Gearbox and plummer block builders keep asking us for a spherical roller bearing, because their shafts bend and their housings never quite line up. I'd like us to make one size, about 50,000 a year. It has to drop into seats they already machine: a 50 mm shaft (k5 or m5), a 110 mm H7 housing bore and 40 mm of width, with fillets of up to 2 mm on both shaft and housing. Lubricant comes through a port in the housing at mid-width, and nobody will bother to line the bearing up with it. The housing has its own seals.

Typical duty is 18 kN radial with up to 1 kN of thrust either way, at 1,500 rpm, with the shaft as much as 2 degrees out of line. I want 15,000 hours of L10 life by ISO 281. Machines jam now and then, so customers also ask for a static rating of 220 kN by ISO 76. The shafts run hot, so go for C3 clearance, 0.055 to 0.075 mm. Fitters swing the inner part out by hand to wash and inspect it. Nothing may fall out when they do, and it has to swing home again by hand.

We're an ordinary mid-sized bearing maker: presses, lathes, mills, grinding, heat treatment, plastics moulding and surface treatment in house, plus outside forges, foundries, wire and strip mills and powder-metal firms. Use whatever suits.

**Design reasoning**

**What the duty asks**

The seats fix 50, 110 and 40 mm, so everything happens in a ring 30 mm deep. The life target is 15,000 h × 60 × 1,500 rpm = 1,350 million turns. If the equivalent load comes out near 20 kN, the dynamic rating must be 20 × 1,350^0.3 = 174 kN. The jam case wants 220 kN static. Two degrees of tilt must not carry the loaded contacts off their track, and the bearing must hold together when swung out of line.

**One row or two**

A spherical bore in the outer ring, centred on the shaft axis midway between the faces, lets everything inside it pivot freely. One row of long barrels could run in it. At 30 mm long, though, a barrel's radius falls by about 2.3 mm towards its ends, out of 8.25, so ends that carried load would slide. Its line of pressure is also square to the shaft, so thrust has to push the contact along the barrel first. Two rows of short barrels leaning opposite ways take thrust in either direction, so I choose those.

The lean is boxed in. At 13.2 degrees the rollers' inner corners are about 0.9 mm from the mid-plane, and their outer corners stand at 21.5 degrees on the sphere, whose track ends at 21.6. More lean runs over the edge; less brings the rows together.

**Filling the section**

The sphere is 101 mm across, which leaves 4.5 mm of outer ring at the middle and 3.5 mm under a 1 mm groove. Rollers of 16.5 mm put the pitch circle at 82.2 mm and leave the inner ring 6.75 mm thick at its shoulders, before the bore's corners are rounded. Fourteen a row stand about 1.8 mm apart.

Thirteen of 17 mm would have more room, 2.5 mm apart. But at 14.5 mm long, 13.9 mm between corner radii, ISO 76 gives them 44 × (1 − 17 × 0.974/81.75) × 26 × 13.9 × 17 × 0.974 = 210 kN. That is 5% short. Rollers 15.2 mm long would reach 220 kN, but their outer corners would pass the end of the track even in line, and their inner ends would leave under 1 mm between the rows for anything to guide them. Fourteen of 17 mm would also do it, but cut the cage bars from about 4 mm to under 3. Fourteen of 16.5 mm leave bars of about 3 mm and give 44 × (1 − 16.5 × 0.974/82.2) × 28 × 13.9 × 16.5 × 0.974 = 221 kN, so I use those.

ISO 281 gives 1.15 × 88.7 × (2 × 13.9 × 0.974)^(7/9) × 14^(3/4) × 16.5^(29/27) = 195 kN. At this lean 1 kN of thrust counts as 1.9 kN, so the equivalent load is 19.9 kN.

The crown radius is 48.5 mm against raceways of 50.5, a ratio of 0.96. The roller's ends then stand about 0.02 mm clear and stay unloaded. Thrust loads one row more, up to 18/2 + 1/(2 × tan 13.2°) = 11.1 kN, so its heaviest roller carries 5 × 11.1/(14 × 0.974) = 4.1 kN on an ellipse of about 5.7 × 0.20 mm half-axes: 1.5 × 4,100/(π × 5.7 × 0.20) = 1,700 MPa. That calls for bearing steel, so rings and rollers are 100Cr6 at 60 HRC.

**Keeping rollers straight**

A fixed rib in the middle of the inner ring would guide the rollers, but it turns at shaft speed while they go round at 0.40 of it, so their ends would always rub. It would also stand between the two raceways when they are ground. I use a loose wedge-section ring that floats on a 70.6 mm land with 0.1 mm a side and drifts round with the rollers. It comes within 0.08 mm of their ends. The inner ring then needs no ribs, and both raceways can be ground in one holding.

**Holding rollers in when swung out**

A single machined cage would tie the two rows together, and its prongs would have to fit the 1.8 mm between rollers. Two pressed cages let each row find its own speed. Their bars lie outside the pitch circle, where the rollers already narrow, so a lug on each bar can stop a roller falling outward. Ten windows in each cage close to about 15.7 mm between lugs, against the 16.5 mm roller.

Those rollers can only go in from inside, and that decides the assembly. A roller at the top of a row reaches about 50 mm from the axis, while the outer ring's mouth is 46.9 mm in radius. The unit must therefore enter crosswise with some windows empty: two on one side and two opposite. With only one on each side, the next rollers would clear the mouth by less than 0.1 mm. The cages, 91.4 mm across, pass the 93.7 mm mouth. The four loading windows have lugs 16.35 mm apart, and their rollers snap in from outside, springing each bar 0.075 mm. Taken as a beam 15 mm long on simple supports, 1.52 mm thick and 2.75 mm wide on average, a bar needs 48 × 206,000 × 2.63 × 0.075/15³ = 580 N for that and is stressed to about 1,100 MPa. That is the low end: the rims partly clamp the bars, and full clamping would mean four times the force and twice the stress. The stress with the rims must be worked out, and the bars slimmed if they wouldn't spring back; then force and bars are to be tested.

A roller hanging in a loading window drops 0.6 mm. The outer ring's mouths therefore have a 15-degree cone that opens 0.67 mm beyond the sphere at the face, and an R1 lip to lead rollers back in.

**Making them**

- **Rings:** forged, turned from both ends, hardened, ground and superfinished. The sphere is an undercut, so it is turned, not forged. The oil holes are drilled before hardening.
- **Rollers:** 1.4 million a year justifies cold heading from wire, then tumbling, hardening, grinding and superfinishing. Heading wants rounded corners, here R0.3.
- **Cages:** blanked and drawn from 1.52 mm 16MnCr5 sheet. The windows are cut after drawing and the lugs faced to the roller's radius. Tumbling, case-hardening, tempering and phosphating follow. The soft sheet draws well; the hardened bars resist wear and spring back. Window corners are R0.8.
- **Guide ring:** sintered steel, pressed along its axis and hardened, with small flats instead of feather edges.

Nothing is bought finished.

**Lubricant and assembly**

A 5.5 mm groove round the outside finds the port at any angle, and three 3 mm holes feed the gap between the rows. Even at 2 degrees of tilt the loaded contacts stay clear of the holes.

Rings are matched with a grade of rollers to set the clearance. Ten rollers go into each cage from inside. The guide ring slips over the inner ring, then a filled cage comes on from each side. The unit enters the outer ring crosswise, the cages are turned until the empty windows show, and the last eight rollers are snapped in. Then the unit is swung into line.

**Check against the brief**

- **Seats, 50 × 110 × 40 mm:** met. The R2.5 corners clear 2 mm fillets.
- **Life, 15,000 h:** met. (195/19.9)^(10/3) = 2,010 million turns, about 22,000 h.
- **Tilt, 2 degrees at the running load:** to be tested. The track runs (21.65 − 13.2 − 2) degrees × 50.5 mm = 5.7 mm past the contact's centre, and with the thrust the contact needs about 5.5, so almost nothing is left for scatter. Not far above this load it climbs on to the lip. The edge stress must be worked out with tolerances before release; if it is too high, a smaller crown radius would shorten the contact. The inner ring also stands 1.1 mm proud of the outer ring's face at that tilt, so housings must leave room.
- **Static rating, 220 kN:** met in line at 221 kN, with under 1% to spare, which roller corners over R0.34 would use up. A jam at 2 degrees loads the lip, and the damage there is still to be calculated.
- **C3 clearance:** met at 0.06 mm, 0.015 at each raceway contact.
- **Lubricant at any angle:** met by the groove.
- **Nothing falls out:** shown at nominal sizes only. The loading windows hold a 23 g roller by only 0.15 mm over both lugs, and a deeper catch would overstress the bars. That gap must be gauged after hardening, to limits yet to be set with the roller grades.
- **Swings home by hand:** to be tested. I expect it to go home oiled, with the cages pressed together by the thumbs. Dry, as after washing, it may stick: the cage's play on the shoulder can add 0.16 mm to the 0.6 mm drop, which then passes the cone's 0.67 mm. Less play in the pockets would cut that drop.

design.py (build123d, millimetres) builds the pieces and their assembly, and ends with product, the parts list, where each made piece names the folder of its shop programs. Its other words: bodies: what moves as one, the first standing still; joins: how the copies of a body hold; joints: a tree, each at 0 in the pose drawn; couples: gears, screws, belts and cables; order: each copy with the way it comes from, and how far; show: about six seconds of the product at work; stands: false if it is held, hung or bolted down; mounted: what a wall, door or bench holds; planet: wheels on a carrier; part_of: the larger machine; yearly: how many are made in a year; spec: the ratings, loads, sizes and flows of such a product; turn: leaves its place by turning.

FILE: design.py
"""Double-row spherical roller bearing with two pressed steel cages and a floating guide ring."""
from math import cos, degrees, radians, sin

from build123d import *

BEARING_STEEL = "bearing steel 100Cr6"
CAGE_STEEL = "case-hardening steel 16MnCr5"  # drawn soft, then hardened against wear and tempered to spring

# ISO 15 boundary sizes: the outside is for an H7 housing, and the corners clear a fillet of 2
OUTSIDE, WIDTH, CORNER = 110, 40, 2.5
BORE = 50  # ISO 15, cylindrical, for a k5 or m5 shaft

# Outer ring: one spherical raceway for both rows, and a lubrication groove with oil holes
SPHERE_R = 50.5
MOUTH_D, MOUTH_ANGLE, LIP_R = 94.2, 15, 1  # a shallow cone and a rounded lip lead swung-out rollers back in
GROOVE_W, GROOVE_DEPTH = 5.5, 1
OIL_HOLES, OIL_HOLE_D, OIL_HOLE_ANGLE = 3, 3, 84

# Rollers, counted for one row
ROLLERS, ROLLER_D, ROLLER_L, ROLLER_CORNER = 14, 16.5, 14.5, 0.3
CONTACT = 13.2  # the angle by which each row leans
CROWN_R = 48.5  # 0.96 of the raceways' radius, so that the rollers' ends stay unloaded
GAP = 0.015  # at each raceway: 0.06 of radial clearance, class C3, set by matching a grade of rollers
ROLLER_CENTRE = SPHERE_R - GAP - ROLLER_D / 2  # from the sphere's centre
PITCH_ANGLE = 360 / ROLLERS

# Inner ring, without ribs: each raceway is the sphere's arc mirrored about the roller's axis
LAND_D, SHOULDER_BREAK = 70.6, 0.5
RACE_CENTRE = (2 * ROLLER_CENTRE * cos(radians(CONTACT)), 2 * ROLLER_CENTRE * sin(radians(CONTACT)))
SHOULDER_R = RACE_CENTRE[0] - SPHERE_R

# Guide ring: floats on the land, squares up the rollers and centres the cages' large rims
GUIDE_BORE, GUIDE_D = LAND_D + 0.2, 87.8  # turns freely under the drawn and quenched rims
GUIDE_FOOT, GUIDE_W, GUIDE_FLAT = 1.6, 5, 0.3

# Cages: the bars lie outside the pitch circle
CAGE_R, CAGE_W, SEAM = 45.7, 19.5, 0.2
SHEET, BEND_R = 1.52, 3  # 16 gauge
FLANGE_BORE = 63.8  # runs on the inner ring's shoulder
WINDOW_Z, WINDOW_L, WINDOW_CORNER = 10.1, ROLLER_L + 0.5, 0.8
WINDOW_W, WINDOW_END_W = ROLLER_D + 0.3, ROLLER_D - 0.5
LUG_GAP, LUG_ROOT, LUG_TIP, LUG_BLEND = ROLLER_D - 1.2, 5, 2.6, 3  # the lugs keep a swung-out roller from falling outward
POCKET_PLAY = 0.2  # between the lugs' faces, which are hollowed to the roller's radius
# The unit enters the outer ring crosswise, with these windows empty at top and bottom; their rollers snap in last
LAST = (0, ROLLERS // 2 - 1, ROLLERS // 2, ROLLERS - 1)
# Shorter lugs there let the bars give 0.075 a side at about 580 N, and spring back
LOADING_GAP = ROLLER_D - 0.15

# Half a pitch either way brings the two rows' empty windows into line
SWING, CAGE_ANGLES = 53, (10 + PITCH_ANGLE / 2, 9 - PITCH_ANGLE / 2)

# Where the rollers lie in a cage: x points away from the sphere's centre, z along the roller
POCKETS = [Rot(0, 0, k * PITCH_ANGLE) * Rot(0, -CONTACT, 0) * Pos(ROLLER_CENTRE, 0, 0) for k in range(ROLLERS)]


def make_outer_ring():
    with BuildPart() as ring:
        with BuildSketch(Plane.XZ) as section:
            Rectangle(OUTSIDE / 2, WIDTH, align=(Align.MIN, Align.CENTER))
            fillet(section.vertices().group_by(Axis.X)[-1], CORNER)
            Circle(SPHERE_R, mode=Mode.SUBTRACT)
            with Locations((OUTSIDE / 2, 0)):
                Trapezoid(GROOVE_W, GROOVE_DEPTH, 45, rotation=90, align=(Align.CENTER, Align.MIN), mode=Mode.SUBTRACT)
            with PolarLocations(WIDTH / 2, 2, start_angle=90):
                Trapezoid(MOUTH_D, WIDTH / 4, 90 - MOUTH_ANGLE, rotation=90, align=(Align.CENTER, Align.MIN), mode=Mode.SUBTRACT)
            fillet(section.vertices().group_by(Axis.X)[0], LIP_R)
        revolve(axis=Axis.Z)
        with PolarLocations(OUTSIDE / 2, OIL_HOLES, start_angle=OIL_HOLE_ANGLE), Locations(Rot(0, 90, 0)):
            Hole(OIL_HOLE_D / 2, OUTSIDE / 2 - SPHERE_R + 1)
    return ring.part


def make_inner_ring():
    with BuildPart() as ring:
        with BuildSketch(Plane.XZ) as section:
            with Locations((BORE / 2, 0)):
                Rectangle((LAND_D - BORE) / 2, WIDTH / 2, align=Align.MIN)
            with Locations(RACE_CENTRE):
                Circle(SPHERE_R, mode=Mode.SUBTRACT)
                Rectangle(2 * SPHERE_R, WIDTH, align=(Align.CENTER, Align.MIN), mode=Mode.SUBTRACT)
            chamfer(section.vertices().group_by(Axis.Y)[-1].sort_by(Axis.X)[-1], SHOULDER_BREAK)
            fillet(section.vertices().group_by(Axis.Y)[-1].sort_by(Axis.X)[0], CORNER)
            mirror(about=Plane.XZ)
        revolve(axis=Axis.Z)
    return ring.part


def make_roller():
    with BuildPart() as roller:
        with BuildSketch(Plane.XZ) as section:
            Rectangle(ROLLER_D, ROLLER_L, align=(Align.MIN, Align.CENTER))
            with Locations((ROLLER_D / 2 - CROWN_R, 0)):
                Circle(CROWN_R, mode=Mode.INTERSECT)
            fillet(section.vertices().group_by(Axis.X)[1], ROLLER_CORNER)
        revolve(axis=Axis.Z)
    return roller.part


def make_guide_ring():
    with BuildPart() as ring:
        with BuildSketch(Plane.XZ):
            Polygon((GUIDE_BORE / 2, 0), (GUIDE_D / 2, 0), (GUIDE_D / 2, GUIDE_W / 2), (GUIDE_D / 2 - GUIDE_FLAT, GUIDE_W / 2),
                    (GUIDE_BORE / 2 + GUIDE_FLAT, GUIDE_FOOT / 2), (GUIDE_BORE / 2, GUIDE_FOOT / 2), align=None)
            mirror(about=Plane.XZ)
        revolve(axis=Axis.Z)
    return ring.part


def dome(inset):
    """The solid under a cage's outer skin (inset 0) or under its inner skin (inset SHEET)."""
    with BuildPart() as solid:
        with BuildSketch(Plane.XZ) as section:
            Circle(CAGE_R - inset)
            Rectangle(2 * CAGE_R, CAGE_W - inset, align=Align.MIN, mode=Mode.INTERSECT)
            fillet(section.vertices().group_by(Axis.Y)[-1].sort_by(Axis.X)[-1], BEND_R + SHEET - inset)
        revolve(axis=Axis.Z)
    return solid.part


def window(k):
    """A cage's window k, with a lug on each bar: x runs round the cage, y along its axis."""
    lug_gap = LOADING_GAP if k in LAST else LUG_GAP
    quarter = [(lug_gap / 2, LUG_TIP / 2), (WINDOW_W / 2, LUG_ROOT / 2), (WINDOW_END_W / 2, WINDOW_L / 2)]
    side = [(x, -y) for x, y in reversed(quarter)] + quarter
    with BuildSketch() as outline:
        with Locations((0, WINDOW_Z)):
            Polygon(*side, *[(-x, -y) for x, y in side], align=None)
        fillet(outline.vertices().group_by(lambda corner: round(abs(corner.X), 2))[-1], LUG_BLEND)
        lug_tips, *_, corners = outline.vertices().group_by(lambda corner: round(abs(corner.Y - WINDOW_Z), 2))
        fillet(lug_tips + corners, WINDOW_CORNER)
    return outline.sketch


def make_cage():
    outside, inside = dome(0), dome(SHEET)
    outlines = [window(k) for k in range(ROLLERS)]
    with BuildPart() as cage:
        add(outside)
        add(inside, mode=Mode.SUBTRACT)
        split(bisect_by=Plane.XY.offset(SEAM / 2))
        Hole(FLANGE_BORE / 2)
        for k, outline in enumerate(outlines):
            with BuildSketch(Plane.YZ.rotated((0, 0, k * PITCH_ANGLE))):
                add(outline)
        extrude(amount=CAGE_R, mode=Mode.SUBTRACT)
        with BuildSketch(*POCKETS):
            SlotOverall(ROLLER_D + POCKET_PLAY, ROLLER_D, rotation=90)
        extrude(amount=LUG_TIP, both=True, mode=Mode.SUBTRACT)
    return cage.part


CENTRE = Vector(0, 0, OUTSIDE / 2)
UNIT = Pos(CENTRE) * Rot(0, 0, -SWING) * Rot(90, 0, 0)
ROWS = {1: UNIT * Rot(0, 0, CAGE_ANGLES[0]), 2: UNIT * Rot(0, 0, CAGE_ANGLES[1]) * Rot(180, 0, 0)}
# Each roller's number, row, window and seat
SEATS = [((row - 1) * ROLLERS + k + 1, row, k, Plane(ROWS[row] * pocket)) for row in ROWS for k, pocket in enumerate(POCKETS)]

if __name__ == "__main__":
    cage, roller = make_cage(), make_roller()
    assembly = Compound(children=[
        Pos(CENTRE) * Rot(90, 0, 0) * make_outer_ring(),  # Outer ring-1
        UNIT * make_inner_ring(),  # Inner ring-1
        UNIT * make_guide_ring(),  # Guide ring-1
        *[place * cage for place in ROWS.values()],  # Cage
        *[seat.location * roller for *_, seat in SEATS],  # Roller
    ])

SHAFT = Plane(UNIT).z_dir
# Turns for one turn of the shaft: of a cage, and of a roller in its window
GAMMA = ROLLER_D / (2 * ROLLER_CENTRE)
ORBIT, SPIN = (1 - GAMMA) / 2, -(1 - GAMMA ** 2) / (2 * GAMMA) * cos(radians(CONTACT))
CROSSWISE = Rot(0, 0, -90) * Rot(90, 0, 0) * Rot(0, 0, 90 - sum(CAGE_ANGLES) / 2) * UNIT.inverse()
TURN = CROSSWISE.wrapped.Transformation().GetRotation()

product = {
    "name": "Spherical roller bearing 22310",
    "yearly": 50000,
    "part_of": "gearbox or plummer block",
    "stands": False, "mounted": ["Outer ring-1"],  # the housing's bore and shoulders hold it
    "pieces": {  # rings and rollers are ground and superfinished, and the cages phosphated
        "Outer ring": {"folder": "outer_ring", "material": BEARING_STEEL, "finish": "polished steel"},
        "Inner ring": {"folder": "inner_ring", "material": BEARING_STEEL, "finish": "polished steel"},
        "Roller": {"folder": "roller", "material": BEARING_STEEL, "finish": "polished steel"},
        "Cage": {"folder": "cage", "material": CAGE_STEEL, "finish": "blackened steel"},
        "Guide ring": {"folder": "guide_ring", "material": "sintered steel", "finish": "sintered steel"},
    },
    "bodies": {
        "outer": ["Outer ring-1"], "guide": ["Guide ring-1"], "inner": ["Inner ring-1"],
        **{f"cage {row}": [f"Cage-{row}"] for row in ROWS},
        **{f"roller {n}": [f"Roller-{n}"] for n, *_ in SEATS},
    },
    # An arbor press snaps the last rollers past the lugs; after that they run free like the rest
    "joins": [[f"Roller-{n}", f"Cage-{row}", "snap"] for n, row, k, _ in SEATS if k in LAST],
    "joints": [
        {"name": "align", "type": "ball", "on": "outer", "moves": "guide", "at": CENTRE, "axis": [0, 0, 1],
         "range": {"tilt": [-180, 180], "lean": [-180, 180], "turn": [-180, 180]}},
        {"name": "shaft", "type": "hinge", "on": "guide", "moves": "inner", "at": CENTRE, "axis": SHAFT},
        *[{"name": f"orbit {row}", "type": "hinge", "on": "guide", "moves": f"cage {row}", "at": CENTRE, "axis": SHAFT}
          for row in ROWS],
        *[{"name": f"spin {n}", "type": "hinge", "on": f"cage {row}", "moves": f"roller {n}", "at": seat.origin,
           "axis": seat.z_dir if row == 1 else -seat.z_dir} for n, row, _, seat in SEATS],
    ],
    "couples": [
        *[{"follows": f"orbit {row}", "drive": "shaft", "ratio": ORBIT, "friction": True, "planet": True,
           "between": [f"Roller-{n}", "Inner ring-1"]} for n, row, k, _ in SEATS if k == 0],
        *[{"follows": f"spin {n}", "drive": "shaft", "ratio": SPIN, "friction": True, "planet": True,
           "between": [f"Roller-{n}", "Inner ring-1"]} for n, *_ in SEATS],
    ],
    "order": [
        *[{"group": f"row {filled}", "steps": [
            {"put": [f"Cage-{filled}"]},
            *[{"put": [f"Roller-{n}"], "from": -seat.x_dir, "travel": ROLLER_CENTRE}
              for n, row, k, seat in SEATS if row == filled and k not in LAST],
        ]} for filled in ROWS],
        {"group": "unit", "steps": [
            {"put": ["Inner ring-1"]},
            {"put": ["Guide ring-1"], "from": SHAFT, "travel": WIDTH},
            {"put": ["@row 1"], "from": SHAFT, "travel": WIDTH},
            {"put": ["@row 2"], "from": -SHAFT, "travel": WIDTH},
        ]},
        {"put": ["Outer ring-1"]},
        {"put": ["@unit"], "from": [0, -1, 0], "travel": OUTSIDE,
         "turn": {"at": CENTRE, "axis": [TURN.X(), TURN.Y(), TURN.Z()], "angle": degrees(TURN.GetRotationAngle())}},
        *[{"put": [f"Roller-{n}"], "from": seat.x_dir, "travel": 2 * ROLLER_D} for n, _, k, seat in SEATS if k in LAST],
    ],
    "show": [
        {"move": {"shaft": 180}, "seconds": 1.5, "steady": True},
        {"move": {"align.turn": SWING}, "seconds": 1},
        {"move": {"shaft": 720}, "seconds": 2.5, "steady": True},
        {"move": {"align.turn": SWING - 90}, "seconds": 1},
        {"move": {"align.turn": 0}, "seconds": 0.5},
    ],
    "spec": {
        "size": [OUTSIDE, None, OUTSIDE], "grams": 1800,
        "loads": [{"on": "Inner ring-1", "newtons": 220000, "way": [0, 0, -1], "at": CENTRE}],
    },
}
